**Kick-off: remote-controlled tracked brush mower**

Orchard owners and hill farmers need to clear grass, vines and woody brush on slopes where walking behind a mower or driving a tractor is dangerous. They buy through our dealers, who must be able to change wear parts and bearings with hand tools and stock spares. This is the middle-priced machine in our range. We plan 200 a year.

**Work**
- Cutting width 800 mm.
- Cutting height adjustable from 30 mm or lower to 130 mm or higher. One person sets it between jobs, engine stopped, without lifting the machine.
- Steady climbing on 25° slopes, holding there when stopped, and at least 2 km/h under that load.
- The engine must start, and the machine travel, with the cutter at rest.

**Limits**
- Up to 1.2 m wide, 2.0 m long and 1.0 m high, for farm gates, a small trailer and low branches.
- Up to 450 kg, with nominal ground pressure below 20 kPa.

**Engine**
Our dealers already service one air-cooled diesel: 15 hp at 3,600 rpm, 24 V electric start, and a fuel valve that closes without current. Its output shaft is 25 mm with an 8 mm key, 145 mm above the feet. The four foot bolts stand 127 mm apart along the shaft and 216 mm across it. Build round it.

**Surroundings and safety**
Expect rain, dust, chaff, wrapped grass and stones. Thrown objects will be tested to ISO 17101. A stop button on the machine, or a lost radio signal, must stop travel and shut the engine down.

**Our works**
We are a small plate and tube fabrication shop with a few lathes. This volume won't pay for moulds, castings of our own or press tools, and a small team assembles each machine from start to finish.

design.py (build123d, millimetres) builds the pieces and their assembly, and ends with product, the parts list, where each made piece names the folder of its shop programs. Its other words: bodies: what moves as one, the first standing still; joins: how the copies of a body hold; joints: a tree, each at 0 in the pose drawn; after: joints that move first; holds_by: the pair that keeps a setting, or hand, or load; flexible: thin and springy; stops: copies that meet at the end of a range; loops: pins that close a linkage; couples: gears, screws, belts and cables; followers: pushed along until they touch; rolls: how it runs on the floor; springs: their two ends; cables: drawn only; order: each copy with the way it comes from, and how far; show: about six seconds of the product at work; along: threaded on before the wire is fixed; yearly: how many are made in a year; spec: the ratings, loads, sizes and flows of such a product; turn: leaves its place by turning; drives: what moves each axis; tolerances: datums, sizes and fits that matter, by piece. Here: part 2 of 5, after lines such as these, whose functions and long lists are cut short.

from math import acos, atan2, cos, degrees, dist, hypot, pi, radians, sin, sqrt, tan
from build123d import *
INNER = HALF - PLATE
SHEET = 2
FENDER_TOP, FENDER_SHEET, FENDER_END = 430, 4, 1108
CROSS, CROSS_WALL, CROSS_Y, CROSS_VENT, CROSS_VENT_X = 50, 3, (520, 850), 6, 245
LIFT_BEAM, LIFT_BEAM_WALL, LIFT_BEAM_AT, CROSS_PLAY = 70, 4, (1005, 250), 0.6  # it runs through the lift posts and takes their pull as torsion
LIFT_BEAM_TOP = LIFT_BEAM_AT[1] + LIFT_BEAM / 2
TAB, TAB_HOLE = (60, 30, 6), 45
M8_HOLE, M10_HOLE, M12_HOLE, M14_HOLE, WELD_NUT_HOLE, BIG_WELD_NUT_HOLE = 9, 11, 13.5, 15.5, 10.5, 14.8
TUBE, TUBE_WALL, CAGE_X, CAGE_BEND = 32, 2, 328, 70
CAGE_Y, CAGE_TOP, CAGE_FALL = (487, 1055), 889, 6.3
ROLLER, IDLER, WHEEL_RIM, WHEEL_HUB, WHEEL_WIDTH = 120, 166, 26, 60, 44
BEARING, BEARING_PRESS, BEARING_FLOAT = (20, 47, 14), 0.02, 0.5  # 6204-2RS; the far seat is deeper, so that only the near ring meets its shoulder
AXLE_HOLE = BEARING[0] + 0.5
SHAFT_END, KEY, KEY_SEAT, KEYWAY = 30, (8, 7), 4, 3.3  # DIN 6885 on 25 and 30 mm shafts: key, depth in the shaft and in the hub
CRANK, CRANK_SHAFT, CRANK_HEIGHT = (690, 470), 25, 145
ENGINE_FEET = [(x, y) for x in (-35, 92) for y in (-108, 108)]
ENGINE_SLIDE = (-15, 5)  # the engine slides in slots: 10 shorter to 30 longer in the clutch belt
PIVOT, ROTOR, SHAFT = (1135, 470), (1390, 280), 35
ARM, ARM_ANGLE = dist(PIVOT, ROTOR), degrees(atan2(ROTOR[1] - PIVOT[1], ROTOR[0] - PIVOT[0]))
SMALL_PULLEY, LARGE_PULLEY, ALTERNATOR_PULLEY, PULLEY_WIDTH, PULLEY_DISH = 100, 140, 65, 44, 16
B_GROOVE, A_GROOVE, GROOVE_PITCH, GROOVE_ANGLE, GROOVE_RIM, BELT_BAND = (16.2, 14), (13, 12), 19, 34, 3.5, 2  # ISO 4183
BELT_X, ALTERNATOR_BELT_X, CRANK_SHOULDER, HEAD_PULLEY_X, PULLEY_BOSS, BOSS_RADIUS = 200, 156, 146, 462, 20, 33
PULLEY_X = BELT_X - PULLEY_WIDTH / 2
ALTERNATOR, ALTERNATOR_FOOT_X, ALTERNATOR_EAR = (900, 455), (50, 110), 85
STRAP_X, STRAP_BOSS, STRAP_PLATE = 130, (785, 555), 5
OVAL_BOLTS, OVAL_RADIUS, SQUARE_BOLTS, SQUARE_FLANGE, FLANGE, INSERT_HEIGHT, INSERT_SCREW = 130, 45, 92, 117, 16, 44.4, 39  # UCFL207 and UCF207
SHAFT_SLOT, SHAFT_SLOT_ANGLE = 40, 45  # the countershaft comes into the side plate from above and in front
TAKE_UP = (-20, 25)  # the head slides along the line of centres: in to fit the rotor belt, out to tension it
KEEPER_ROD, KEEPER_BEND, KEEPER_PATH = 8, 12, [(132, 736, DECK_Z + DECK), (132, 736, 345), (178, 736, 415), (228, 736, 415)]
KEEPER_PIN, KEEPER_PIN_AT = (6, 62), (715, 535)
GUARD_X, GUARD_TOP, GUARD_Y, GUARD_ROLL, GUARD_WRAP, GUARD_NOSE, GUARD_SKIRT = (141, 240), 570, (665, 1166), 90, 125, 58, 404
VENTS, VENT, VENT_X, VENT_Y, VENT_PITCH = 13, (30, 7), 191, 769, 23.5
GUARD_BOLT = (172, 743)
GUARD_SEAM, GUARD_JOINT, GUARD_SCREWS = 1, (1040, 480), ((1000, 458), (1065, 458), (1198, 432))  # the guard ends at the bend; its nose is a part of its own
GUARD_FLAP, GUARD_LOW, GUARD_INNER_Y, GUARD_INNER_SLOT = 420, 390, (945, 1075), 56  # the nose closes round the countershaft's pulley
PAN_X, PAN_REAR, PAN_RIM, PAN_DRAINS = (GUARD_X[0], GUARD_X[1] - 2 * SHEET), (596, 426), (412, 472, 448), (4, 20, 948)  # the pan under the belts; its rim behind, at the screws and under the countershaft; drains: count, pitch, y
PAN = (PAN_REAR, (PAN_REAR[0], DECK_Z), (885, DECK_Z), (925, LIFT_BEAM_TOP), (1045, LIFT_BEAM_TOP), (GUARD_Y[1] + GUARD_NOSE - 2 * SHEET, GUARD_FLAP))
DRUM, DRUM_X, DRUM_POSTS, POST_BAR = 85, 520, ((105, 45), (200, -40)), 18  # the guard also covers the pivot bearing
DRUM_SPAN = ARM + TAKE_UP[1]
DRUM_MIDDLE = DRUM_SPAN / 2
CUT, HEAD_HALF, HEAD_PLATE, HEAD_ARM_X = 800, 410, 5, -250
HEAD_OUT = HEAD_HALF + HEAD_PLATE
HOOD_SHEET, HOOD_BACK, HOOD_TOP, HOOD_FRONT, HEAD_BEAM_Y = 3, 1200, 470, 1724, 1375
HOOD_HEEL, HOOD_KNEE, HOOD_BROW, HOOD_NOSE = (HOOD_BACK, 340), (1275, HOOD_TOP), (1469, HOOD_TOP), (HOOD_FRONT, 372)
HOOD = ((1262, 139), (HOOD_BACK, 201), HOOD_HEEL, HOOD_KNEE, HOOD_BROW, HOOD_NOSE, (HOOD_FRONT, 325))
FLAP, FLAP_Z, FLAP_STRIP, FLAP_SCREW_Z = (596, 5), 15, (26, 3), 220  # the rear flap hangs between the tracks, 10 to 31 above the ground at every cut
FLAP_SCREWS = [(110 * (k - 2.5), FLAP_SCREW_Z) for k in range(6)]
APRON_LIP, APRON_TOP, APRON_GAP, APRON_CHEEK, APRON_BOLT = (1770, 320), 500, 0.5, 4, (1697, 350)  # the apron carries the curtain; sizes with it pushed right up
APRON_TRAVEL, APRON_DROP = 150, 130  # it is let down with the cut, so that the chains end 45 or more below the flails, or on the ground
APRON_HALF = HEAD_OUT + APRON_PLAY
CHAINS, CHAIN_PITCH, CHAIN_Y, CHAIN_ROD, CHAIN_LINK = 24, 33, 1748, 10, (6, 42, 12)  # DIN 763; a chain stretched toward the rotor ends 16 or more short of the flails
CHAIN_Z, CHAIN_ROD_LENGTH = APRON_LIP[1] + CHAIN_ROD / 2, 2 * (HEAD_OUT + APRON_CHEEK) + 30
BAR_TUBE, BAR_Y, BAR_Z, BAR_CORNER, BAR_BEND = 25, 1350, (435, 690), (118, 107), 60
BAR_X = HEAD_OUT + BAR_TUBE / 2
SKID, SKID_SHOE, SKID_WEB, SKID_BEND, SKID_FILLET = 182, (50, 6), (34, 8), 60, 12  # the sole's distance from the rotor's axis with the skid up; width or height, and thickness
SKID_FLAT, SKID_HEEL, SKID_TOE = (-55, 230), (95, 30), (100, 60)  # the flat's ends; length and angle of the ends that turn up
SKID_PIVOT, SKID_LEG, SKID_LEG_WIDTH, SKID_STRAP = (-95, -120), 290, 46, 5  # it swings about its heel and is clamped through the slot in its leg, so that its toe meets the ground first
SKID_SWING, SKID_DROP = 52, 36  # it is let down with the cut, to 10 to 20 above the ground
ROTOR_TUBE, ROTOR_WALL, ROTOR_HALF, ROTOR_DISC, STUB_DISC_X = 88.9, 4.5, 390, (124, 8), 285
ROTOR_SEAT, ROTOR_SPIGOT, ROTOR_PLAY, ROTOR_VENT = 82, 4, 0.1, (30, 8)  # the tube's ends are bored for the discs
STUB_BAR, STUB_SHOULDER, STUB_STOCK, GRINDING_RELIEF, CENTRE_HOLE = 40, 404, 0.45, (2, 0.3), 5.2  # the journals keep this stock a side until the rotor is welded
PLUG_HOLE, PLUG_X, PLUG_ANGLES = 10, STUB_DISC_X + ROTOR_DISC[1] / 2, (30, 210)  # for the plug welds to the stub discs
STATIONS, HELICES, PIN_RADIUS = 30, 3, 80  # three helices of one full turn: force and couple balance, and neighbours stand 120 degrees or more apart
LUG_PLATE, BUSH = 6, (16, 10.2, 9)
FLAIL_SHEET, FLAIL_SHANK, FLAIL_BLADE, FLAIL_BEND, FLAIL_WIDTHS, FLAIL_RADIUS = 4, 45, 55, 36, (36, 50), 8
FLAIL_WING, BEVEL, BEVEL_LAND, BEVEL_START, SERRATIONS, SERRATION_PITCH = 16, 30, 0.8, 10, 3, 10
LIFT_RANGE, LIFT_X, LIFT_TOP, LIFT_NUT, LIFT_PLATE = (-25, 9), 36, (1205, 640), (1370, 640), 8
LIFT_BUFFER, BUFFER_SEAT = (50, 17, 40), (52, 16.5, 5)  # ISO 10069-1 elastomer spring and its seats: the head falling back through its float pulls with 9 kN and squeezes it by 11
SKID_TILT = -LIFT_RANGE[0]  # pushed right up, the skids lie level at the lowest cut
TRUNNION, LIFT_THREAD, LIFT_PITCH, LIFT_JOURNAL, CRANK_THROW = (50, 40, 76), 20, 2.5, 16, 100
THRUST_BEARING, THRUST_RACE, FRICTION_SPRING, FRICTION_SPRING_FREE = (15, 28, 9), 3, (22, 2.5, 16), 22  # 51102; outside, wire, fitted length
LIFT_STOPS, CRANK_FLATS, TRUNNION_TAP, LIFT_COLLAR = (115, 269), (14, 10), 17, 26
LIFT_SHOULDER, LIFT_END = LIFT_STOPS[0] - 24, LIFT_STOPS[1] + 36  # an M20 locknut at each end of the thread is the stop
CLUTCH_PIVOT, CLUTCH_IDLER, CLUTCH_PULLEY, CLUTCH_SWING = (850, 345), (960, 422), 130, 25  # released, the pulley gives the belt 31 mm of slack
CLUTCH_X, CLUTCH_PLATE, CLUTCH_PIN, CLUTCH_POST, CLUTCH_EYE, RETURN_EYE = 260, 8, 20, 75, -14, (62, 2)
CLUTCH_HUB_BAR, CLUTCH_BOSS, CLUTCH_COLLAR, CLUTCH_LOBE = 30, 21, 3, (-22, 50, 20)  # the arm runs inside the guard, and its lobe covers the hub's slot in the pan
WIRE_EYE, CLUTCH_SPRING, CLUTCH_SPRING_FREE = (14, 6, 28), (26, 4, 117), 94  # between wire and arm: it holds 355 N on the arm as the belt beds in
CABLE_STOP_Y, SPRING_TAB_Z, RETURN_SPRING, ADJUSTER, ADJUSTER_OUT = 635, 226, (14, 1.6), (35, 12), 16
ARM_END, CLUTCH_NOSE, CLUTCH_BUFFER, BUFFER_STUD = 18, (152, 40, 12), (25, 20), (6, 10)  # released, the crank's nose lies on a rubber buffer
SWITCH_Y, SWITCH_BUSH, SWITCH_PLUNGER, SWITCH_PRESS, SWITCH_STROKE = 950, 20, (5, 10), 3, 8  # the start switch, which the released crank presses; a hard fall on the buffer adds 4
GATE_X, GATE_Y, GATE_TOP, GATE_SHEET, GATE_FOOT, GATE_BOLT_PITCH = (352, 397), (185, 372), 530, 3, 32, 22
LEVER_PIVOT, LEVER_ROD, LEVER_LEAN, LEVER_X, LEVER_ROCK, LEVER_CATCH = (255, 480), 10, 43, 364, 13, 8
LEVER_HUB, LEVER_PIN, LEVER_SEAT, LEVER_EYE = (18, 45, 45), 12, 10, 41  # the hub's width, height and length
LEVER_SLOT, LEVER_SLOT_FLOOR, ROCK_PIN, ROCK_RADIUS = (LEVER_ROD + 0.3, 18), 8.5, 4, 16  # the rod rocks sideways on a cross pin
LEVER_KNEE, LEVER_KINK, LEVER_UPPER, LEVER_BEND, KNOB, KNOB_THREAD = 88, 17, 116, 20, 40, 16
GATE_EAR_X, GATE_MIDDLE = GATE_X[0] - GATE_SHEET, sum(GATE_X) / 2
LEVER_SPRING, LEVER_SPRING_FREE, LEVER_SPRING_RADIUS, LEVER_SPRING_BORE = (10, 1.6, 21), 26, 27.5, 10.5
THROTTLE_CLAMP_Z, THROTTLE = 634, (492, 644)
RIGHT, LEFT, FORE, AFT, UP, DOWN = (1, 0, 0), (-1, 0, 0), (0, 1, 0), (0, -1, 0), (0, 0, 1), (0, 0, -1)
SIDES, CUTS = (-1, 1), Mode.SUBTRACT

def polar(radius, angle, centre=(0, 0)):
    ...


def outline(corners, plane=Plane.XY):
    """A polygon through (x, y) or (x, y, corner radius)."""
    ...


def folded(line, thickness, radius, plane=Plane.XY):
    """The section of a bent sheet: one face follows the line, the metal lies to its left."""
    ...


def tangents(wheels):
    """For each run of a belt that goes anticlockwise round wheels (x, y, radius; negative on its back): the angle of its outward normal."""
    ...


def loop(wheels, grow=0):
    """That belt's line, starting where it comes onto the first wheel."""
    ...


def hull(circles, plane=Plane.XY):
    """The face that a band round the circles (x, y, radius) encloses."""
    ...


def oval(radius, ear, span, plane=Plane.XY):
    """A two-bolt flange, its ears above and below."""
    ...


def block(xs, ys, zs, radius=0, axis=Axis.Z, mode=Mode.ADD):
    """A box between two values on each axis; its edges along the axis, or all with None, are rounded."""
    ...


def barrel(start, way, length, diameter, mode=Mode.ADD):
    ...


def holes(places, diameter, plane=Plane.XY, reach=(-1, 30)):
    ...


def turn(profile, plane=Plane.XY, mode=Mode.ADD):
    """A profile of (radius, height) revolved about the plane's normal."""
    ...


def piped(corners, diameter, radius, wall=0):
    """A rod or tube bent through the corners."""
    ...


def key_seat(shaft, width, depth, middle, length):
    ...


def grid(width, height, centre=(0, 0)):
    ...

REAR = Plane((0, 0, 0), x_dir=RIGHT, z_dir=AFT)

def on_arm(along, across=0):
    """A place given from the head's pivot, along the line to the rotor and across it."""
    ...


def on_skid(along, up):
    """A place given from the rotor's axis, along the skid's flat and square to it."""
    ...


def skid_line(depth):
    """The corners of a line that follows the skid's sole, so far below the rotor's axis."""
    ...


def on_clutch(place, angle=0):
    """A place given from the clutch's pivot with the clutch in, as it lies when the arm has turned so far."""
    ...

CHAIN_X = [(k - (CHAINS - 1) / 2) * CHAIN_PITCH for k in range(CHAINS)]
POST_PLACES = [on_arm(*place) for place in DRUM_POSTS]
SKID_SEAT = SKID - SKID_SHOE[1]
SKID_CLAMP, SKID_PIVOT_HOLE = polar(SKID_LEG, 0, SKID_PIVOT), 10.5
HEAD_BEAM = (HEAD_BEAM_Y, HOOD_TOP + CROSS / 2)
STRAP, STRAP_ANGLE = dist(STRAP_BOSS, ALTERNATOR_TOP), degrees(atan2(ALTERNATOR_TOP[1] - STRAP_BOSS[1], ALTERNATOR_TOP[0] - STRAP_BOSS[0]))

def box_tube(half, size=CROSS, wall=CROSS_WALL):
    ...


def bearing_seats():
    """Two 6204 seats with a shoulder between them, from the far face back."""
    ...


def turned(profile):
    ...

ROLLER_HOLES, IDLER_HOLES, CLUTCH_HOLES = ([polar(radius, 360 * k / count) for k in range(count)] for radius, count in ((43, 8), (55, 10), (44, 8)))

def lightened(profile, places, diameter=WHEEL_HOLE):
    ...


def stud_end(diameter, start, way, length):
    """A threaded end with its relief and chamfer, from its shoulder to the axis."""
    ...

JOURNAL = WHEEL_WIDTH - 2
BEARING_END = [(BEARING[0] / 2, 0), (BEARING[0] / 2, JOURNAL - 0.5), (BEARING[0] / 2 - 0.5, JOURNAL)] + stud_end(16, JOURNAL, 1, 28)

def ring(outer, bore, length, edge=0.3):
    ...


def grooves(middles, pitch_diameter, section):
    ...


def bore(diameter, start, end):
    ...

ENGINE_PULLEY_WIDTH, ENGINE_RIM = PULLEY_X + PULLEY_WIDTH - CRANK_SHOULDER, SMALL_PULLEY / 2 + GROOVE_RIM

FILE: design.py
def v_belt(wheels, section, ribs):
    """Ribs that fill their grooves to three above the floor; two are tied by a band."""
    (width, depth), path = section, loop(wheels)
    foot, low = width / 2 - (depth - 3) * tan(radians(GROOVE_ANGLE / 2)), GROOVE_RIM - depth + 3
    corners = [p for u in ribs for p in ((u - width / 2, GROOVE_RIM + 0.4), (u - width / 2, GROOVE_RIM), (u - foot, low), (u + foot, low), (u + width / 2, GROOVE_RIM), (u + width / 2, GROOVE_RIM + 0.4))][1:-1]
    if len(ribs) > 1:
        corners += [(corners[-1][0], GROOVE_RIM + BELT_BAND), (corners[0][0], GROOVE_RIM + BELT_BAND)]
    with BuildPart() as part:
        sweep(outline(corners, Plane(path @ 0, x_dir=UP, z_dir=path % 0)), path)
    return part.part


TWIN = [s * GROOVE_PITCH / 2 for s in SIDES]


def make_clutch_belt():
    return v_belt([(*CRANK, SMALL_PULLEY / 2), (*CLUTCH_IDLER, -CLUTCH_PULLEY / 2 - GROOVE_RIM - BELT_BAND), (*PIVOT, LARGE_PULLEY / 2)], B_GROOVE, TWIN)


def make_rotor_belt():
    return v_belt([(*PIVOT, LARGE_PULLEY / 2), (*ROTOR, LARGE_PULLEY / 2)], B_GROOVE, TWIN)


def make_alternator_belt():
    return v_belt([(*CRANK, SMALL_PULLEY / 2), (*ALTERNATOR, ALTERNATOR_PULLEY / 2)], A_GROOVE, [0])


def make_belt_keeper():
    """With the keeper pin above, it makes the slack belt bow away from the engine's pulley."""
    return piped(KEEPER_PATH, KEEPER_ROD, KEEPER_BEND)


def make_keeper_pin():
    with BuildPart() as part:
        barrel((0, 0, 0), UP, KEEPER_PIN[1], KEEPER_PIN[0])
    return part.part


def bearing_housing(flange, bolts, hole):
    with BuildPart() as part:
        extrude(flange, FLANGE, dir=UP)
        turn([(0, FLANGE), (44, FLANGE), (42, 34, 4), (36, 34), (36, 30), (0, 30)])
        holes([(0, 0)], 47.2, reach=(-1, 50))
        holes(bolts, hole)
        barrel((-40, 0, 25), LEFT, 10, 7)  # grease nipple
    return part.part


def make_oval_bearing():
    return bearing_housing(oval(OVAL_RADIUS, 15.5, OVAL_BOLTS), [(0, s * OVAL_BOLTS / 2) for s in SIDES], 16)


def make_grease_cap():
    return turned([(3.5, -4), (5.5, -4), (5.5, 5, 3), (0, 5), (0, 0), (3.5, 0)])


def make_square_bearing():
    return bearing_housing(outline([(a * SQUARE_FLANGE / 2, b * SQUARE_FLANGE / 2, 12.5) for a, b in ((-1, -1), (1, -1), (1, 1), (-1, 1))]), grid(SQUARE_BOLTS, SQUARE_BOLTS), 14)


def make_bearing_insert():
    with BuildPart() as part:
        turn(ring(47, SHAFT, INSERT_HEIGHT - 1.5), Plane.XY.offset(1.5))
        barrel((0, 0, INSERT_SCREW), (0, 1, 0), 30, 8, CUTS)
    return part.part


def make_alternator():
    with BuildPart() as part:
        turn([(0, -15), (52, -15, 10), (56, 20), (65, 24), (65, 120), (55, 135), (20, 135), (20, 142), (0, 142)])
        with BuildSketch(Plane.XY.offset(30)):
            with PolarLocations(65, 18):
                Rectangle(8, 8)
        extrude(amount=80, mode=CUTS)
        extrude(hull([(0, -ALTERNATOR_EAR, 15), (0, -45, 24)], Plane.XY.offset(ALTERNATOR_FOOT_X[0])), ALTERNATOR_FOOT_X[1] - ALTERNATOR_FOOT_X[0], dir=UP)
        extrude(hull([(0, ALTERNATOR_EAR, 12), (0, 40, 22)], Plane.XY.offset(STRAP_X - 16)), 16, dir=UP)
        barrel((-30, 20, -15), DOWN, 14, 8)  # output stud
        holes([(0, -ALTERNATOR_EAR)], 8.4, reach=(0, 140))
        holes([(0, ALTERNATOR_EAR)], 8, reach=(100, 140))
        holes([(0, 0)], 17.1, reach=(20, 150))
    return part.part


def make_alternator_pulley():
    rim, z = ALTERNATOR_PULLEY / 2 + GROOVE_RIM, ALTERNATOR_BELT_X
    return turned([(0, 20), (8.5, 20), (8.5, z - 10), (rim, z - 10), *grooves([z], ALTERNATOR_PULLEY, A_GROOVE), (rim, z + 10), (12, z + 10), (12, z + 16), (0, z + 16)])


def make_alternator_strap():
    with BuildPart() as part:
        with BuildSketch():
            with Locations((STRAP / 2 + 9, 0)):
                SlotCenterToCenter(STRAP + 18, 26)
            with Locations((STRAP, 0)):
                SlotCenterToCenter(36, M8_HOLE, mode=CUTS)
            Circle(M8_HOLE / 2, mode=CUTS)
        extrude(amount=STRAP_PLATE)
    return part.part


GUARD_CENTRE = (GUARD_Y[0], GUARD_TOP - GUARD_ROLL)
GUARD_TIP = (GUARD_Y[1] + GUARD_NOSE, GUARD_TOP - GUARD_NOSE)
GUARD_END, GUARD_UNDER, NOSE_INSIDE, NOSE_BEVEL = GUARD_Y[1] - 2 * GUARD_SEAM, GUARD_TOP - SHEET, GUARD_TIP[0] - SHEET, SHEET * tan(pi / 8)
NOSE_WALL = [(NOSE_INSIDE, GUARD_TIP[1] - NOSE_BEVEL, SHEET), (GUARD_Y[1] - NOSE_BEVEL, GUARD_UNDER)]


def make_belt_guard():
    """With its side, it comes off on two bolts and leaves rearward under the cage."""
    with BuildPart() as part:
        block(GUARD_X, (GUARD_Y[0], GUARD_END), (GUARD_UNDER, GUARD_TOP))
        revolve(outline([(x, z) for x, z in ((GUARD_X[0], GUARD_TOP), (GUARD_X[1], GUARD_TOP), (GUARD_X[1], GUARD_UNDER), (GUARD_X[0], GUARD_UNDER))], REAR.offset(-GUARD_Y[0])),
                Axis((0, *GUARD_CENTRE), RIGHT), GUARD_WRAP)
        with BuildSketch(Plane.XY.offset(GUARD_TOP)):
            with Locations(*[(VENT_X, VENT_Y + k * VENT_PITCH) for k in range(VENTS)]):
                SlotOverall(*VENT)
            with Locations((GUARD_BOLT[0], GUARD_BOLT[1] + sum(ENGINE_SLIDE) / 2)):  # its bolt goes into the engine and slides with it
                SlotCenterToCenter(ENGINE_SLIDE[1] - ENGINE_SLIDE[0], M8_HOLE, rotation=90)
        extrude(amount=-SHEET, mode=CUTS)
    return part.part


def make_belt_guard_side():
    radius = GUARD_ROLL - SHEET
    tail = polar(radius, 90 + GUARD_WRAP, GUARD_CENTRE)
    with BuildPart() as part:
        with BuildSketch():
            add(outline([(GUARD_Y[0], GUARD_UNDER), GUARD_CENTRE, tail, (tail[0] + 8, GUARD_SKIRT, 5), (GUARD_JOINT[0], GUARD_SKIRT, 5), (*GUARD_JOINT, 10), (GUARD_END - 10, GUARD_UNDER - 6), (GUARD_END - 10, GUARD_UNDER)]))
            with BuildLine():
                arc = CenterArc(GUARD_CENTRE, radius, 90, GUARD_WRAP)
                Polyline(arc @ 1, GUARD_CENTRE, arc @ 0)
            make_face()
        extrude(amount=SHEET)
        holes(GUARD_SCREWS[:1], M8_HOLE)
    return part.part


def make_guard_nose():
    """With its two walls, it lifts straight off in front of the screen."""
    with BuildPart() as part:
        extrude(folded([(GUARD_TIP[0], GUARD_FLAP), GUARD_TIP, (GUARD_Y[1], GUARD_TOP)], SHEET, SHEET, Plane.YZ.offset(GUARD_X[0])), GUARD_X[1] - GUARD_X[0], dir=RIGHT)
    return part.part


def nose_wall(corners, slot, screws=()):
    """A wall of the guard's nose: its rear and lower corners; the slot goes over the countershaft."""
    with BuildPart() as part:
        extrude(outline([*corners, *NOSE_WALL]), SHEET, dir=UP)
        with BuildSketch():
            with Locations((PIVOT[0], PIVOT[1] - 50)):
                SlotCenterToCenter(100, slot, rotation=90)
            for place in screws:
                with Locations(place):
                    Circle(M8_HOLE / 2)
        extrude(amount=SHEET, mode=CUTS)
    return part.part


def make_guard_nose_side():
    rear, knee, low = GUARD_JOINT[0] + 2 * GUARD_SEAM, GUARD_JOINT[1] - GUARD_SEAM, GUARD_FLAP - 2
    return nose_wall([(GUARD_END - 8, GUARD_UNDER), (GUARD_END - 8, GUARD_UNDER - 7), (rear, knee, 10), (rear, low, 5), (NOSE_INSIDE, low)], SHAFT_SLOT, GUARD_SCREWS[1:])


def make_belt_guard_inner_side():
    rear, low = GUARD_INNER_Y[1] - 5, GUARD_LOW - 2
    return nose_wall([(rear, GUARD_UNDER - 1), (rear, low, 5), (PIVOT[0] + 38, low), (NOSE_INSIDE, GUARD_FLAP + 6)], GUARD_INNER_SLOT)


def make_belt_pan():
    """Closes the belt drive from below and behind."""
    count, pitch, y = PAN_DRAINS
    with BuildPart() as part:
        extrude(folded(PAN, SHEET, SHEET, Plane.YZ.offset(PAN_X[0])), PAN_X[1] - PAN_X[0], dir=RIGHT)
        with BuildSketch(Plane((sum(PAN_X) / 2, y, LIFT_BEAM_TOP))):
            with GridLocations(pitch, 0, count, 1):
                SlotOverall(*VENT, rotation=90)
        extrude(amount=SHEET, mode=CUTS)
    return part.part


def make_belt_pan_side():
    """The guard's side and nose lap over its rim; the clutch hub drops into its slot."""
    (low, high, front), (y, z), first = PAN_RIM, CLUTCH_PIVOT, GUARD_SCREWS[0][0]
    with BuildPart() as part:
        extrude(outline([PAN[0], *[(*corner, 2 * SHEET) for corner in PAN[1:-1]], PAN[-1], (PAN[-1][0], front, 5), (PIVOT[0] - 35, front, 5), (PIVOT[0] - 50, high, 10), (first - 15, high, 10),
                         (first - 50, low, 10), (PAN_REAR[0] + 25, low, 10)]), SHEET, dir=UP)
        with BuildSketch():
            with Locations((y, z + 50)):
                SlotCenterToCenter(100, CLUTCH_HUB_BAR + 4, rotation=90)
        extrude(amount=SHEET, mode=CUTS)
        holes(GUARD_SCREWS, WELD_NUT_HOLE)
    return part.part


def make_belt_pan_inner_side():
    """Behind it, alternator and engine close this side."""
    (rear, front), (foot, tip) = GUARD_INNER_Y, PAN[-2:]
    with BuildPart() as part:
        extrude(outline([(rear, LIFT_BEAM_TOP), (*foot, 2 * SHEET), tip, (tip[0], tip[1] + 8), (PIVOT[0] + 45, tip[1] + 8, 5), (PIVOT[0] + 25, GUARD_LOW, 5), (front, GUARD_LOW, 5),
                         (front, GUARD_UNDER, 5), (rear, GUARD_UNDER, 5)]), SHEET, dir=UP)
    return part.part


DRUM_DEPTH, DRUM_SEAM = DRUM_X - SHEET - HEAD_OUT, 0.4


def make_drum_band():
    with BuildPart() as part:
        with BuildSketch():
            with Locations((DRUM_MIDDLE, 0)):
                SlotCenterToCenter(DRUM_SPAN, 2 * DRUM)
                SlotCenterToCenter(DRUM_SPAN, 2 * (DRUM - SHEET), mode=CUTS)
            with Locations((DRUM_MIDDLE, -DRUM)):
                Rectangle(DRUM_SEAM, 10, mode=CUTS)
        extrude(amount=DRUM_DEPTH)
    return part.part


def make_drum_face():
    with BuildPart() as part:
        with BuildSketch():
            with Locations((DRUM_MIDDLE, 0)):
                SlotCenterToCenter(DRUM_SPAN, 2 * DRUM)
            with Locations(*[(along + TAKE_UP[1] / 2, across) for along, across in DRUM_POSTS]):  # it stays over the pivot as the head slides out
                SlotCenterToCenter(TAKE_UP[1], M8_HOLE, mode=CUTS)
        extrude(amount=SHEET)
    return part.part


def tapped_end(diameter, face, way, depth):
    """A blind tapped hole in a turned end, from its mouth to the drill's point."""
    core = {8: 3.4, 10: 4.25}[diameter]
    return [(diameter / 2, face), (diameter / 2, face + way * depth), (core, face + way * depth), (core, face + way * (depth + 5)), (0, face + way * (depth + 7))]


DRUM_POST = tapped_end(8, 0, 1, 18)[::-1] + ring(POST_BAR, 8, DRUM_DEPTH, 0.5)[1:-1] + tapped_end(8, DRUM_DEPTH, -1, 18)


def make_drum_post():
    return turned(DRUM_POST)


# Belt clutch

IDLER_ARM = (CLUTCH_IDLER[0] - CLUTCH_PIVOT[0], CLUTCH_IDLER[1] - CLUTCH_PIVOT[1])
CLUTCH_FACE, CRANK_FACE = PULLEY_X + PULLEY_WIDTH + CLUTCH_COLLAR, CLUTCH_X - CLUTCH_PLATE / 2
CLUTCH_HUB_LENGTH = INNER - CLUTCH_FACE + 2
CLUTCH_HUB = ring(CLUTCH_HUB_BAR, CLUTCH_PIN, CLUTCH_HUB_LENGTH, 0.5)
AXLE_SPIGOT = CLUTCH_COLLAR + CLUTCH_PLATE - 2  # it is welded in the arm from behind
CLUTCH_AXLE = [(0, -AXLE_SPIGOT), (BEARING[0] / 2 - 0.5, -AXLE_SPIGOT), (BEARING[0] / 2, 0.5 - AXLE_SPIGOT), (BEARING[0] / 2, -CLUTCH_COLLAR), (13.5, -CLUTCH_COLLAR), (13.5, 0),
               *BEARING_END[:3], *tapped_end(10, JOURNAL, -1, 18)]
CLUTCH_WHEEL = [(CLUTCH_PULLEY / 2 - 1, 0), (CLUTCH_PULLEY / 2, 1), (CLUTCH_PULLEY / 2, WHEEL_WIDTH - 1), (CLUTCH_PULLEY / 2 - 1, WHEEL_WIDTH)] + bearing_seats()


def pivot_pin(head, diameter, length, thread, reach):
    """A headed pin that stands on its shoulder at z = 0, the thread above."""
    radius = diameter / 2 - 0.05
    return [(0, -length - 4), (head / 2 - 0.5, -length - 4), (head / 2, -length - 3.5), (head / 2, -length), (radius, -length), (radius, -0.3), (radius - 0.3, 0)] + stud_end(thread, 0, 1, reach)


CLUTCH_PIN_PROFILE = pivot_pin(28, CLUTCH_PIN, CLUTCH_HUB_LENGTH + 0.5, 12, 23)
LEVER_PIN_PROFILE = pivot_pin(20, LEVER_PIN, LEVER_HUB[2] + 0.5, 8, 18)


def make_clutch_arm():
    """Carries the clutch pulley, inside the guard."""
    with BuildPart() as part:
        extrude(hull([(0, 0, CLUTCH_BOSS), (*IDLER_ARM, ARM_END), CLUTCH_LOBE]), CLUTCH_PLATE, dir=UP)
        holes([(0, 0)], CLUTCH_HUB_BAR + 0.3)
        holes([IDLER_ARM], BEARING[0] + 0.3)
    return part.part


def make_clutch_crank():
    """On the same hub outside the guard: it takes the springs, presses the start switch and lands on the buffer."""
    boss = (0, 0, CLUTCH_BOSS)
    with BuildPart() as part:
        for circles in ([boss, CLUTCH_NOSE], [boss, (CLUTCH_EYE, CLUTCH_POST, 11)], [(*RETURN_EYE, 11), (RETURN_EYE[0], RETURN_EYE[1] + 12, 11)]):
            extrude(hull(circles), CLUTCH_PLATE, dir=UP)
        holes([(0, 0)], CLUTCH_HUB_BAR + 0.3)
        holes([(CLUTCH_EYE, CLUTCH_POST), RETURN_EYE], 8)
    return part.part


def make_clutch_buffer():
    (diameter, height), (thread, stud) = CLUTCH_BUFFER, BUFFER_STUD
    return turned([(0, -stud), (thread / 2, -stud), (thread / 2, 0), (diameter / 2, 0), (diameter / 2, height, 2), (0, height)])


def make_clutch_hub():
    return turned(CLUTCH_HUB)


def make_clutch_pin():
    return turned(CLUTCH_PIN_PROFILE)


def make_clutch_axle():
    return turned(CLUTCH_AXLE)


def make_clutch_pulley():
    return lightened(CLUTCH_WHEEL, CLUTCH_HOLES)


RETURN_TOP = on_clutch((RETURN_EYE[0], RETURN_EYE[1] - 11.5))
RETURN_LENGTH, RETURN_FREE = RETURN_TOP[1] - SPRING_TAB_Z, 76


def coil(outer, wire, length):
    with BuildPart() as part:
        barrel((0, 0, 0), UP, length, outer)
        barrel((0, 0, 0), UP, length, outer - 2 * wire, CUTS)
    return part.part


def make_return_spring():
    """Hooks into the clutch crank's eye and the tab's hole."""
    return coil(*RETURN_SPRING, RETURN_LENGTH)


CLUTCH_HOOK = CLUTCH_PIVOT[0] + CLUTCH_EYE - 11
WIRE_HOOK = CLUTCH_HOOK - CLUTCH_SPRING[2]


def make_clutch_spring():
    """Hooks into the clutch crank's eye and the eye at the wire's end."""
    return coil(*CLUTCH_SPRING)


def make_wire_eye():
    outer, hole, length = WIRE_EYE
    with BuildPart() as part:
        barrel((-1.5, 0, -outer / 2), RIGHT, 3, outer)
        barrel((0, 0, -length), UP, length - outer + 2, 5)
        holes([(0, -outer / 2)], hole, Plane.YZ, (-3, 3))
    return part.part


FLANK_NORMAL = tangents([(0, 0, CLUTCH_BOSS), CLUTCH_NOSE])[0] - CLUTCH_SWING
FLANK_START = polar(CLUTCH_BOSS, FLANK_NORMAL, CLUTCH_PIVOT)
SWITCH_TOP = FLANK_START[1] + (SWITCH_Y - FLANK_START[0]) * tan(radians(FLANK_NORMAL + 90)) + SWITCH_PRESS - SWITCH_PLUNGER[1]
SWITCH_BODY, SWITCH_TAB_Z = (18, 30), SWITCH_TOP - 14


def make_start_switch():
    with BuildPart() as part:
        barrel((0, 0, 0), DOWN, SWITCH_BUSH, 8)
        barrel((0, 0, -SWITCH_BUSH), DOWN, SWITCH_BODY[1], SWITCH_BODY[0])
        holes([(0, 0)], SWITCH_PLUNGER[0] + 0.1, reach=(-10 - SWITCH_STROKE, 0))
    return part.part


def make_start_switch_plunger():
    diameter, proud = SWITCH_PLUNGER
    return turned([(0, -10), (diameter / 2, -10), (diameter / 2, proud, 2), (0, proud)])


def make_lever_spring():
    return coil(*LEVER_SPRING)


def rod_front(z, lean):
    """The y of the lever rod's front at height z when it leans forward so far."""
    return LEVER_PIVOT[0] + (z - LEVER_PIVOT[1]) * tan(radians(lean)) + LEVER_ROD / 2 / cos(radians(lean))


GATE_CABLE = (LEVER_X + 3, 512)


def rod_flank(z):
    """The x of the lever rod's right flank at height z when it leans back and is rocked out of its notch."""
    slope = tan(radians(LEVER_ROCK)) / cos(radians(LEVER_LEAN))
    return LEVER_X + (z - LEVER_PIVOT[1] - ROCK_RADIUS * cos(radians(LEVER_LEAN))) * slope + LEVER_ROD / 2 * hypot(1, slope)


GATE_HOLES = [(GATE_MIDDLE + s * GATE_BOLT_PITCH / 2, FENDER_TOP + TAB_HOLE) for s in SIDES]


def make_lever_gate():
    """A slot for the clutch lever. Pulled back, the rod rides over a ramp and springs in behind the catch, which holds the clutch in."""
    (left, right), (rear, front), (y, z) = GATE_X, GATE_Y, LEVER_PIVOT
    catch, end, near, far = rod_front(GATE_TOP - GATE_SHEET, -LEVER_LEAN), rod_front(GATE_TOP, LEVER_LEAN), LEVER_X - LEVER_ROD / 2, rod_flank(GATE_TOP)
    start, tip, bend = 2 * y - end - 1, near + LEVER_CATCH, GATE_TOP - 2 * GATE_SHEET
    with BuildPart() as part:
        extrude(folded([(front, FENDER_TOP), (front, GATE_TOP), (rear, GATE_TOP), (rear, FENDER_TOP)], GATE_SHEET, GATE_SHEET, Plane.YZ.offset(left)), right - left, dir=RIGHT)
        for s, x in zip(SIDES, GATE_X):
            extrude(outline([(x, FENDER_TOP + TAB_HOLE + 10), (GATE_MIDDLE + s * GATE_FOOT / 2, FENDER_TOP), (x, FENDER_TOP)], REAR), front, dir=FORE, mode=CUTS)
        extrude(folded([(left + 1, GATE_TOP), (GATE_EAR_X - GATE_SHEET, GATE_TOP), (GATE_EAR_X - GATE_SHEET, z - 20)], GATE_SHEET, GATE_SHEET, REAR.offset(-y)), 18, both=True)
        extrude(outline([(near, start, 2), (far, start, 2), (far, end, 2), (near, end, 2), (near, catch + 32, 10), (tip, catch + 5, 2), (tip, catch), (near, catch, 1)], Plane.XY.offset(bend)), 10, dir=UP, mode=CUTS)
        holes(GATE_HOLES, M8_HOLE, REAR, (-front - 1, 0))
        holes([GATE_CABLE], M8_HOLE, REAR, (-front - 1, 10 - front))
        holes([LEVER_PIVOT], 8.5, Plane.YZ, (0, left))
    return part.part


HUB_FOOT, HUB_START, SLOT_MIDDLE, SPRING_FLOOR = -10, GATE_EAR_X - LEVER_X, 1.5, LEVER_ROD / 2 + LEVER_SPRING[2]
HUB_TOP, HUB_END = HUB_FOOT + LEVER_HUB[1], HUB_START + LEVER_HUB[2]


def make_lever_hub():
    """Turns on the lever pin. The rod stands in its slot, and a spring in the bore beside it presses the rod toward the notch."""
    half = LEVER_HUB[0] / 2
    with BuildPart() as part:
        block((-half, half), (HUB_FOOT, HUB_TOP), (HUB_START, HUB_END))
        holes([(0, 0)], LEVER_PIN, reach=(HUB_START, HUB_END))
        holes([(0, LEVER_SPRING_RADIUS)], LEVER_SPRING_BORE, reach=(HUB_START, SPRING_FLOOR))
        with BuildSketch(Plane((0, LEVER_SLOT_FLOOR, SLOT_MIDDLE), x_dir=UP, z_dir=FORE)):
            SlotOverall(*LEVER_SLOT[::-1])
        extrude(amount=HUB_TOP, mode=CUTS)
        holes([(ROCK_RADIUS, 0)], ROCK_PIN, Plane.YZ, (-half, half))
    return part.part

def make_rock_pin():
    return turned(ring(ROCK_PIN, 0, LEVER_HUB[0], 0.4))


LEVER_TIP = polar(LEVER_UPPER, LEVER_KINK, (LEVER_KNEE, 0))
LEVER_PATH, LEVER_EYE_HOLE, ROCK_HOLE = [(0, LEVER_SEAT, 0), (0, LEVER_KNEE, 0), (0, *LEVER_TIP)], 3.2, ROCK_PIN + 0.2


def make_lever_rod():
    with BuildPart() as part:
        add(piped(LEVER_PATH, LEVER_ROD, LEVER_BEND))
        holes([(LEVER_EYE, 0)], LEVER_EYE_HOLE, Plane.YZ, (-LEVER_ROD, LEVER_ROD))  # for the cable
        holes([(ROCK_RADIUS, 0)], ROCK_HOLE, Plane.YZ, (-LEVER_ROD, LEVER_ROD))
    return part.part


def make_ball_knob():  # DIN 319
    with BuildPart() as part:
        with Locations((0, 0, KNOB_THREAD + 2)):
            Sphere(KNOB / 2)
        block((-KNOB, KNOB), (-KNOB, KNOB), (-10, 0), mode=CUTS)
        holes([(0, 0)], LEVER_ROD, reach=(0, KNOB_THREAD + 4))
    return part.part


def make_lever_pin():
    return turned(LEVER_PIN_PROFILE)


def make_cable_adjuster():
    """A hollow screw: the sheath stops on its head, the wire runs through."""
    with BuildPart() as part:
        add(make_bolt(8, ADJUSTER[0]))
        barrel((0, 0, 0), UP, ADJUSTER[1], 9)
        holes([(0, 0)], 3, reach=(-ADJUSTER[0], ADJUSTER[1]))
    return part.part


THROTTLE_EAR, THROTTLE_BAND, THROTTLE_BOLT = 11, 0.8, -23
THROTTLE_RING = TUBE - 0.2 + 2 * THROTTLE_BAND


def make_throttle_clip():
    """A steel band round the cage post, drawn shut by a bolt through its ears."""
    half, gap = TUBE / 2, THROTTLE_EAR - THROTTLE_BAND
    with BuildPart() as part:
        barrel((0, 0, -9), UP, 18, THROTTLE_RING)
        block((-THROTTLE_EAR, THROTTLE_EAR), (THROTTLE_BOLT - 8, 0), (-9, 9))
        barrel((0, 0, -9), UP, 18, TUBE - 0.2, CUTS)
        block((-gap, gap), (-40, 0), (-9, 9), mode=CUTS)
        holes([(THROTTLE_BOLT, 0)], 6.5, Plane.YZ, (-half, half))
    return part.part


def make_throttle_housing():
    y, z, half = THROTTLE[0] - CAGE_Y[0], THROTTLE[1] - THROTTLE_CLAMP_Z, TUBE / 2
    with BuildPart() as part:
        turn([(0, 0), (17, 0), (17, 18, 3), (0, 18)], Plane((half + 2, y, z), z_dir=RIGHT))
        block((half, half + 12), (-9, 14), (-9, 9))
        barrel((half + 12, y + 3, z), UP, 30, 11)
        barrel((0, 0, -20), UP, 60, THROTTLE_RING, CUTS)
        holes([(y, z)], 8.1, Plane.YZ, (half + 6, 50))
    return part.part


def make_throttle_lever():
    with BuildPart() as part:
        extrude(hull([(0, 0, 12), (-34, -10, 6)]), 5, dir=UP)
        extrude(hull([(-32, -9, 6), (-62, -22, 5)]), 17, dir=UP)
        barrel((0, 0, -14), UP, 20, 8)
        barrel((0, 0, 5), UP, 3, 14)
    return part.part


# Cutting head

def take_up_slots(slots, thickness):
    """Slots (place across the line of centres, width) in which the head slides on its pivots."""
    with BuildSketch() as sketch:
        for across, width in slots:
            with Locations(on_arm(-sum(TAKE_UP) / 2, across)):
                SlotCenterToCenter(TAKE_UP[1] - TAKE_UP[0], width, rotation=ARM_ANGLE)
    return extrude(sketch.sketch, thickness, mode=Mode.PRIVATE)


def head_side(*rear):
    """The plate that closes the hood's end down to the skid, and takes in the circles at its rear. The rotor comes in by the slot."""
    top, (heel, toe) = HOOD_TOP + CROSS + 10, (on_skid(*corner) for corner in skid_line(SKID_SEAT)[1:3])
    with BuildPart() as part:
        extrude(outline([(HOOD[0][0] - 5, HOOD[0][1] - 9, 10), (*heel, SKID_BEND), (*toe, SKID_BEND), (HOOD_FRONT, HOOD[-1][1] - 35, 20), (HOOD_FRONT, HOOD_NOSE[1] + 10, 10),
                         (HOOD_BROW[0] + 3, HOOD_TOP + 10), (HEAD_BEAM_Y + 35, top, 15), (HEAD_BEAM_Y - 35, top, 15), (HOOD_KNEE[0] - 6, HOOD_TOP + 10, 20),
                         (HOOD_BACK - 10, HOOD_HEEL[1] + 3, 20), (HOOD_BACK - 10, HOOD[1][1] - 4, 20)]), HEAD_PLATE, dir=UP)
        if rear:
            extrude(hull(list(rear)), HEAD_PLATE, dir=UP)
        with BuildSketch():
            with Locations(on_skid(0, -100)):
                SlotCenterToCenter(200, SHAFT_SLOT, rotation=90 + SKID_TILT)
        extrude(amount=HEAD_PLATE, mode=CUTS)
        holes([on_skid(*place) for place in grid(SQUARE_BOLTS, SQUARE_BOLTS)], M12_HOLE)
        holes([on_skid(*SKID_PIVOT)], SKID_PIVOT_HOLE)
        holes([on_skid(*SKID_CLAMP), APRON_BOLT], BIG_WELD_NUT_HOLE)
    return part.part


def make_left_head_side():
    return head_side()


def make_right_head_side():
    with BuildPart() as part:
        add(head_side((*on_arm(-TAKE_UP[1] / 2), DRUM + 8), (*ROTOR, DRUM + 8), (*HEAD_BEAM, 20)))
        add(take_up_slots([(0, SHAFT_SLOT)] + [(s * OVAL_BOLTS / 2, M14_HOLE) for s in SIDES], HEAD_PLATE), mode=CUTS)
        holes(POST_PLACES, M8_HOLE)
    return part.part


def make_head_beam():
    """Ties the head's sides together, and takes the lift's pull and the left pivot's load off the hood."""
    return box_tube(HEAD_HALF)


def over_beam():
    """The corners by which a plate on the hood goes over the head beam, and down in front of it."""
    rear, front, top = HEAD_BEAM_Y - (CROSS + CROSS_PLAY) / 2, HEAD_BEAM_Y + (CROSS + CROSS_PLAY) / 2, HOOD_TOP + CROSS
    return [(rear, HOOD_TOP), (rear, top, 2 * CROSS_WALL), (front, top, 2 * CROSS_WALL), (front, HOOD_TOP), (front + 16, HOOD_TOP)]


def make_head_arm():
    """Carries the head's left pivot; welded over the head beam and down the hood's back like a rib."""
    (y, z), beam, low = PIVOT, over_beam(), HOOD_HEEL[1] - 30
    with BuildPart() as part:
        extrude(outline([(HOOD_BACK, low), HOOD_HEEL, HOOD_KNEE, *beam, (beam[-1][0], HOOD_TOP + CROSS + 18, 16), (y - 55, z + 50, 30), (y - 55, z - 5, 30), (HOOD_BACK - 12, low, 6)]), LIFT_PLATE, dir=UP)
        add(take_up_slots([(0, AXLE_HOLE)], LIFT_PLATE), mode=CUTS)
    return part.part


def make_hood():
    with BuildPart() as part:
        extrude(folded(HOOD[::-1], HOOD_SHEET, HOOD_SHEET, Plane.YZ), HEAD_HALF, both=True)
        holes(FLAP_SCREWS, M8_HOLE, REAR.offset(-HOOD_BACK), (-HOOD_SHEET, 0))
    return part.part


def flap_sheet(low, thickness):
    with BuildPart() as part:
        block((-FLAP[0] / 2, FLAP[0] / 2), (low, FLAP_SCREW_Z + FLAP_STRIP[0] / 2), (0, thickness), 5)
        holes(FLAP_SCREWS, M8_HOLE)
    return part.part


def make_rear_flap():
    return flap_sheet(FLAP_Z, FLAP[1])


def make_flap_strip():
    return flap_sheet(FLAP_SCREW_Z - FLAP_STRIP[0] / 2, FLAP_STRIP[1])


APRON_Y = HOOD_FRONT + APRON_GAP


def make_apron():
    """Slides on the hood's front wall and shuts the mouth above the curtain, whose chains hang through its lip."""
    front, lip = APRON_LIP
    with BuildPart() as part:
        extrude(folded([(APRON_Y, APRON_TOP), (APRON_Y, lip - SHEET), (front, lip - SHEET)], SHEET, SHEET, Plane.YZ), APRON_HALF, both=True)
        with BuildSketch(Plane.XY.offset(lip)):
            with Locations(*[(x, CHAIN_Y) for x in CHAIN_X]):
                RectangleRounded(8, 26, 2)
        extrude(amount=-SHEET, mode=CUTS)
    return part.part


def make_apron_cheek():
    """Lies on the head's side, where a bolt through its slot clamps it."""
    (y, z), (front, lip) = APRON_BOLT, APRON_LIP
    rear, top = y - 21, z + APRON_TRAVEL + 18
    with BuildPart() as part:
        extrude(outline([(rear, lip - 10, 10), (front, lip - 10, 8), (front, lip + 20, 10), (APRON_Y + 8, lip + 55, 20), (APRON_Y + 8, top, 10), (rear, top, 10)]), APRON_CHEEK, dir=UP)
        with BuildSketch():
            with Locations((y, z + APRON_TRAVEL / 2)):
                SlotOverall(APRON_TRAVEL + 12, M12_HOLE, rotation=90)
        extrude(amount=APRON_CHEEK, mode=CUTS)
        holes([(CHAIN_Y, CHAIN_Z)], M10_HOLE)
    return part.part


def make_hood_lug():
    (y, z), beam, rear = LIFT_NUT, over_beam(), HEAD_BEAM_Y - 65
    with BuildPart() as part:
        extrude(outline([(rear, HOOD_TOP), *beam, (beam[-1][0], HOOD_TOP + CROSS + 12, 30), (y + 16, z + 19, 15), (y - 16, z + 19, 15), (rear, HOOD_TOP + 12)]), LIFT_PLATE, dir=UP)
        holes([LIFT_NUT], BUSH[0] + 0.4)
    return part.part


BAR_LEG = [(BAR_X, BAR_Z[0]), (BAR_X, BAR_Z[1] - BAR_CORNER[1]), (BAR_X - BAR_CORNER[0], BAR_Z[1])]
BAR_PATH = [(-x, 0, z) for x, z in BAR_LEG] + [(x, 0, z) for x, z in BAR_LEG[::-1]]


def make_push_bar():
    """A hoop over the head, which keeps tall growth off the engine."""
    return piped(BAR_PATH, BAR_TUBE, BAR_BEND, TUBE_WALL)


def make_skid():
    """The web, with the slotted leg by which it is clamped; the shoe is welded under it."""
    (height, thickness), play = SKID_WEB, degrees((M12_HOLE - 12) / 2 / SKID_LEG)
    with BuildPart() as part:
        with BuildSketch():
            add(folded(skid_line(SKID_SEAT), height, SKID_BEND - height))
            add(hull([(*SKID_PIVOT, 18), (SKID_FLAT[0] + 10, 20 - SKID_SEAT, 12)]))
            with Locations(SKID_PIVOT):
                SlotArc(Edge.make_circle(SKID_LEG, start_angle=-4, end_angle=SKID_SWING), SKID_LEG_WIDTH)
            for amount in (SKID_FILLET, -SKID_FILLET):
                offset(amount=amount)
            with Locations(SKID_PIVOT):
                SlotArc(Edge.make_circle(SKID_LEG, start_angle=play, end_angle=SKID_SWING - play), M12_HOLE, mode=CUTS)
                Circle(SKID_PIVOT_HOLE / 2, mode=CUTS)
        extrude(amount=thickness)
    return part.part


def make_skid_shoe():
    width, thickness = SKID_SHOE
    with BuildPart() as part:
        extrude(folded(skid_line(SKID), thickness, SKID_BEND), width, dir=UP)
    return part.part


def make_slot_strap():
    """Ties the head's side across the rotor's slot, under the skid's two bolts; the slot filler is welded to it."""
    (rear, y), front, low, high = SKID_PIVOT, SKID_CLAMP[0], 4 - SKID_SEAT, 42 - SKID_SEAT
    with BuildPart() as part:
        extrude(outline([(rear - 30, y - 3, 12), (SKID_FLAT[0], low, 40), (front + 20, low, 50), (front + 20, y + 20, 15), (front - 20, y + 20, 15), (front - 35, high, 15),
                         (SKID_FLAT[0] + 10, high, 15), (rear - 3, y + 28, 12)]), SKID_STRAP, dir=UP)
        holes([SKID_PIVOT], SKID_PIVOT_HOLE)
        holes([SKID_CLAMP], M12_HOLE)
    return part.part


def make_slot_filler():
    """Shuts the rotor's slot in the head's side, from the strap up to the bearing."""
    half = SHAFT_SLOT / 2 - 0.5
    with BuildPart() as part:
        block((-half, half), (2 - SKID_SEAT, -SQUARE_FLANGE / 2 - 1), (0, HEAD_PLATE), 2)
    return part.part


def make_chain():
    """Four links, the first about the curtain rod."""
    wire, pitch, width = CHAIN_LINK
    top = (CHAIN_ROD - width) / 2
    with BuildPart() as link:
        with BuildSketch(Plane.YZ) as ring_line:
            with Locations((0, top - (pitch - width) / 2)):
                SlotCenterToCenter(pitch - width, width + wire, rotation=90)
        path = ring_line.sketch.wire()
        with BuildSketch(Plane(path @ 0, z_dir=path % 0)) as section:
            Circle(wire / 2)
        sweep(section.sketch.face(), path)
    with BuildPart() as part:
        for k in range(4):
            add(Pos(0, 0, -k * (pitch + 0.5)) * Rot(0, 0, 90 * k) * link.part)
    return part.part


def rotor_tube_profile():
    outer, inner, seat = ROTOR_TUBE / 2, ROTOR_TUBE / 2 - ROTOR_WALL, ROTOR_SEAT / 2
    end = [(outer, ROTOR_HALF), (seat + 0.5, ROTOR_HALF), (seat, ROTOR_HALF - 0.5), (seat, STUB_DISC_X), (inner, STUB_DISC_X)]
    return end + [(r, -z) for r, z in end[::-1]]


def make_rotor_tube():
    with BuildPart() as part:
        turn(rotor_tube_profile())
        for s in SIDES:
            for angle in PLUG_ANGLES:
                barrel((0, 0, s * PLUG_X), (*polar(1, angle), 0), ROTOR_TUBE, PLUG_HOLE, CUTS)
    return part.part


DISC_SEAT, DISC_BORE = (ROTOR_SEAT - ROTOR_PLAY) / 2, STUB_BAR + ROTOR_PLAY
STUB_DISC_PROFILE = ring(2 * DISC_SEAT, 0, ROTOR_DISC[1], 0.5)[1:-1] + bore(DISC_BORE, 0, ROTOR_DISC[1])
ROTOR_DISC_PROFILE = [(DISC_SEAT - 0.5, -ROTOR_SPIGOT), (DISC_SEAT, 0.5 - ROTOR_SPIGOT), (DISC_SEAT, 0), *ring(ROTOR_DISC[0], 0, ROTOR_DISC[1], 0.5)[1:-1], *bore(DISC_BORE, -ROTOR_SPIGOT, ROTOR_DISC[1])]


def vented(profile):
    with BuildPart() as part:
        turn(profile)
        holes([(ROTOR_VENT[0], 0)], ROTOR_VENT[1], reach=(-ROTOR_SPIGOT, ROTOR_DISC[1]))
    return part.part


def make_rotor_disc():
    """Closes the tube, in which its spigot centres it, and keeps wrapped grass out of the bearing."""
    return vented(ROTOR_DISC_PROFILE)


def make_stub_disc():
    return vented(STUB_DISC_PROFILE)


def make_flail_lug():
    with BuildPart() as part:
        extrude(hull([(0, 0, 16), (-48, 0, 24)]), LUG_PLATE, dir=UP)
        holes([(-PIN_RADIUS, 0)], ROTOR_TUBE)
        holes([(0, 0)], 10.5)
    return part.part


BLADE_PLANE = Plane((FLAIL_SHANK, 0, 0), x_dir=(cos(radians(FLAIL_BEND)), 0, sin(radians(FLAIL_BEND))), z_dir=(-sin(radians(FLAIL_BEND)), 0, cos(radians(FLAIL_BEND))))


def flail_blank():
    shank, blade = (w / 2 for w in FLAIL_WIDTHS)
    with BuildPart() as part:
        extrude(folded([(0, 0), (FLAIL_SHANK, 0), polar(FLAIL_BLADE, FLAIL_BEND, (FLAIL_SHANK, 0))], FLAIL_SHEET, FLAIL_RADIUS, Plane.XZ), shank, both=True)
        barrel((0, 0, 0), UP, FLAIL_SHEET, 2 * shank)
        extrude(outline([(FLAIL_WING - 5, -shank), (FLAIL_WING, -blade), (FLAIL_BLADE, -blade), (FLAIL_BLADE, blade), (FLAIL_WING, blade), (FLAIL_WING - 5, shank)], BLADE_PLANE), FLAIL_SHEET)
        holes([((FLAIL_WING + FLAIL_BLADE) / 2 + (k - (SERRATIONS - 1) / 2) * SERRATION_PITCH, s * blade) for k in range(SERRATIONS) for s in SIDES], 5, BLADE_PLANE)
        holes([(0, 0)], BUSH[0] + 0.6)
    return part.part


def make_flail():
    """Half of a Y pair; both edges are serrated and bevelled, so that it can be turned round."""
    blade, run = FLAIL_WIDTHS[1] / 2, (FLAIL_SHEET - BEVEL_LAND) / tan(radians(BEVEL))
    with BuildPart() as part:
        add(flail_blank())
        for s in SIDES:
            wedge = outline([(s * blade, BEVEL_LAND), (s * blade, FLAIL_SHEET), (s * (blade - run), FLAIL_SHEET)], BLADE_PLANE * Plane.YZ.offset(BEVEL_START))
            extrude(wedge, FLAIL_BLADE, dir=BLADE_PLANE.x_dir, mode=CUTS)
    return part.part


def make_bush():
    return turned(ring(*BUSH))


def trunnion(hole):
    length, height, width = TRUNNION
    with BuildPart() as part:
        block((-length / 2, length / 2), (-height / 2, height / 2), (-width / 2, width / 2))
        holes([(0, 0)], hole, Plane.YZ, (-length, length))
        for s in SIDES:
            turn(tapped_end(10, s * width / 2, -s, TRUNNION_TAP) + [(0, s * width / 2)], mode=CUTS)
    return part.part


def make_lift_trunnion():
    return trunnion(LIFT_JOURNAL)


def make_lift_nut():
    return trunnion(LIFT_THREAD)


THRUST, WASHER_LAND = TRUNNION[0] / 2, 2
THRUST_FACE = -THRUST - LIFT_BUFFER[2] - 2 * BUFFER_SEAT[2]
THRUST_SEAT, SPRING_SEAT, CRANK_SEAT = THRUST_FACE - THRUST_BEARING[2], THRUST + FRICTION_SPRING[2], LIFT_END + LIFT_PLATE - 0.5
RACE_JOURNAL, RUNNING_JOURNAL = THRUST_BEARING[0] / 2 - 0.02, LIFT_JOURNAL / 2 - 0.05
LIFT_SCREW = stud_end(12, THRUST_SEAT - WASHER_LAND, -1, 19)[::-1] + [
    (6, THRUST_SEAT - WASHER_LAND), (6, THRUST_SEAT), (RACE_JOURNAL - 0.3, THRUST_SEAT), (RACE_JOURNAL, THRUST_SEAT + 0.3), (RACE_JOURNAL, THRUST_FACE + 1), (RUNNING_JOURNAL, THRUST_FACE + 2),
    (RUNNING_JOURNAL, SPRING_SEAT), (LIFT_COLLAR / 2, SPRING_SEAT), (LIFT_COLLAR / 2, LIFT_SHOULDER), (8.2, LIFT_SHOULDER), (8.2, LIFT_SHOULDER + 5), (LIFT_THREAD / 2, LIFT_SHOULDER + 5),
    (LIFT_THREAD / 2, LIFT_END - 1.5), (LIFT_THREAD / 2 - 1.5, LIFT_END), (CRANK_FLATS[0] / 2, LIFT_END), (CRANK_FLATS[0] / 2, CRANK_SEAT)] + stud_end(10, CRANK_SEAT, 1, 17)


def make_lift_buffer():
    return turned(ring(*LIFT_BUFFER, 1))


def make_buffer_seat():
    outer, hole, thickness = BUFFER_SEAT
    return coil(outer, (outer - hole) / 2, thickness)


def make_thrust_bearing_housing_washer():
    return turned(ring(THRUST_BEARING[1], THRUST_BEARING[0] + 1, THRUST_RACE))


def make_thrust_bearing_shaft_washer():
    """With its balls and their cage."""
    return turned(ring(THRUST_BEARING[1], THRUST_BEARING[0], THRUST_BEARING[2] - THRUST_RACE))


def make_friction_spring():
    """Takes up the screw's end play, and keeps the crank from creeping while the skids carry the head."""
    return coil(*FRICTION_SPRING)


def make_lift_screw():
    with BuildPart() as part:
        turn(LIFT_SCREW)
        for s in SIDES:
            block(sorted((s * CRANK_FLATS[1] / 2, s * 20)), (-20, 20), (LIFT_END, CRANK_SEAT), mode=CUTS)
    return part.part


def make_lift_crank():
    with BuildPart() as part:
        extrude(hull([(0, 0, 18), (0, -CRANK_THROW, 12)]), LIFT_PLATE, dir=UP)
        with BuildSketch():
            Circle(CRANK_FLATS[0] / 2 + 0.15)
            Rectangle(CRANK_FLATS[1] + 0.3, 20, mode=Mode.INTERSECT)
        extrude(amount=LIFT_PLATE, mode=CUTS)
        holes([(0, -CRANK_THROW)], 8)
    return part.part


def make_crank_handle():  # DIN 39, its stud cut to the crank's thickness
    return turned([(0, -LIFT_PLATE), (4, -LIFT_PLATE), (4, 0), (6.5, 0), (6.5, 8), (10, 40, 60), (8, 64, 6), (0, 64)])



BASE = -CRANK_HEIGHT
CRANK_TIP = CRANK_SHOULDER + ENGINE_PULLEY_WIDTH - PULLEY_DISH - 2
CRANK_KEY = (CRANK_SHOULDER + 28, 50)
ENGINE_BOSS = (STRAP_BOSS[0] - CRANK[0], STRAP_BOSS[1] - CRANK[1])
GUARD_LUG = (GUARD_BOLT[0], GUARD_BOLT[1] - CRANK[0], GUARD_TOP - SHEET - CRANK[1])
STARTER, SOLENOID, FUEL_VALVE = (-156, 4), (-146, 74), (20, 100, 95)
CLEANER_X, INTAKE_Z, TANK_Y, TANK_TOP = -249, 250, (100, 245), 315
SHIELD, SHIELD_ROLL, SHIELD_X = ((-130, 272), (-212, 272), (-212, 162)), 50, (-140, 152)


def make_engine_block():
    with BuildPart() as part:
        block((-58, 114), (-126, 126), (BASE, BASE + 18), 12)
        block((-56, 110), (-78, 78), (BASE + 10, 0), 14)
        turn([(0, -58), (115, -58), (115, 96), (119, 96), (119, 108), (104, 122, 10), (34, 122), (30, 136), (0, 136)], Plane.YZ)
        extrude(hull([(0, 0, 122), (*SOLENOID, 27), (*STARTER, 44)], Plane.YZ.offset(-62)), 14, dir=RIGHT)  # starter flange
        turn([(0, -48), (14, -48), (14, -34), (21, -34, 4), (22, -8), (0, -8)], Plane((0, *SOLENOID), z_dir=RIGHT))  # fork housing
        block((-42, 78), (-58, 58), (80, 200), 20)
        for z in range(126, 200, 12):  # cylinder fins
            block((-58, 96), (-74, 74), (z, z + 4), 22)
        block((-52, 90), (-66, 70), (196, 268), 14)
        for z in range(208, 268, 11):  # head fins
            block((-60, 99), (-76, 76), (z, z + 4), 16)
        block((-36, 76), (-18, 78), (250, 322), 14, None)  # rocker cover
        for x in (-14, 54):
            turn([(0, 0), (19, 0), (19, 38, 12), (0, 38)], Plane((x, -12, 268)))
        for x in (-26, 61):  # head nuts
            with BuildSketch(Plane((x, -56, 268))):
                RegularPolygon(11, 6)
                Circle(5.5, mode=CUTS)
            extrude(amount=14)
        block((-8, 40), (-52, -32), (266, 284), 8)  # injector and its clamp
        barrel((16, -42, 280), UP, 38, 15)
        for x in (-1, 33):
            barrel((x, -42, 280), UP, 16, 9)
        barrel((-62, 30, 290), RIGHT, 156, 14)  # decompressor shaft
        extrude(hull([(30, 290, 9), (34, 322, 4)], Plane.YZ.offset(82)), 3, dir=RIGHT)  # and its lever
        for x in (-46, 62):  # fins on top of the head
            for y in range(-40, 0, 12):
                block((x, x + 22), (y, y + 4), (268, 276))
        for y in (-36, 36):  # inlet studs
            barrel((-114, y, INTAKE_Z), RIGHT, 12, 9)
        extrude(outline([(-116, INTAKE_Z - 28), (-50, INTAKE_Z - 40), (-50, INTAKE_Z + 6), (-116, INTAKE_Z + 28)], Plane.XZ), 28, both=True)  # inlet
        extrude(oval(32, 10, 72, Plane((-122, 0, INTAKE_Z), x_dir=FORE, z_dir=RIGHT)), 8, dir=RIGHT)
        block((-40, 80), (60, 150), (TANK_TOP - 175, TANK_TOP - 160))  # tank bracket
        extrude(hull([(*ENGINE_BOSS, 13), (60, 50, 30)], Plane.YZ.offset(STRAP_X - 22)), 22, dir=RIGHT)
        x, y, z = GUARD_LUG
        block((100, x + 13), (y - 14, y + 14), (z - 14, z), 6)
        block((0, 40), (40, FUEL_VALVE[1]), (FUEL_VALVE[2] - 20, FUEL_VALVE[2] + 20), 8, Axis.Y)  # injection pump
        block((92, 118), (-132, -100), (-20, 62), 3)  # charging plug and terminal plate
        holes([(x, y)], 8, reach=(z - 15, z))
        holes([ENGINE_BOSS], 8, Plane.YZ, (STRAP_X - 20, STRAP_X))
        holes([(0, 0)], 32.1, Plane.YZ, (-40, 140))
        holes(ENGINE_FEET, M10_HOLE, reach=(BASE, BASE + 18))
    return part.part


def make_crankshaft():
    with BuildPart() as part:
        turn([(0, -40), (16, -40), (16, CRANK_SHOULDER), (CRANK_SHAFT / 2, CRANK_SHOULDER), (CRANK_SHAFT / 2, CRANK_TIP - 1), (CRANK_SHAFT / 2 - 1, CRANK_TIP), (5, CRANK_TIP), (5, CRANK_TIP - 26), (0, CRANK_TIP - 26)])
        key_seat(CRANK_SHAFT, KEY[0], KEY_SEAT, *CRANK_KEY)
    return part.part


def make_fan_cowl():
    with BuildPart() as part:
        extrude(hull([(0, 0, 160), (0, 135, 65), (-140, 16, 52)], Plane.YZ.offset(-165)), 87, dir=RIGHT)
        fillet(part.faces().sort_by(Axis.X)[0].edges(), 16)
    return part.part


def make_cowl_back():
    with BuildPart() as part:
        extrude(hull([(0, 0, 143), (0, 120, 60), (-140, 16, 54)], Plane.YZ.offset(-78)), 16, dir=RIGHT)
    return part.part


def make_recoil_starter():
    plane = Plane((-165, 0, 0), x_dir=FORE, z_dir=LEFT)
    with BuildPart() as part:
        turn([(0, 0), (122, 0), (122, 5), (112, 5), (104, 66, 14), (0, 66)], plane)
        for start in (10, 32):  # air slots
            with BuildSketch(plane.offset(start)):
                with PolarLocations(110, 30):
                    Rectangle(24, 11)
            extrude(amount=17, mode=CUTS)
        block((-215, -190), (96, 128), (-12, 12), 5, Axis.Y)
        block((-212, -193), (126, 146), (-42, 42), 8, None)  # pull handle
    return part.part
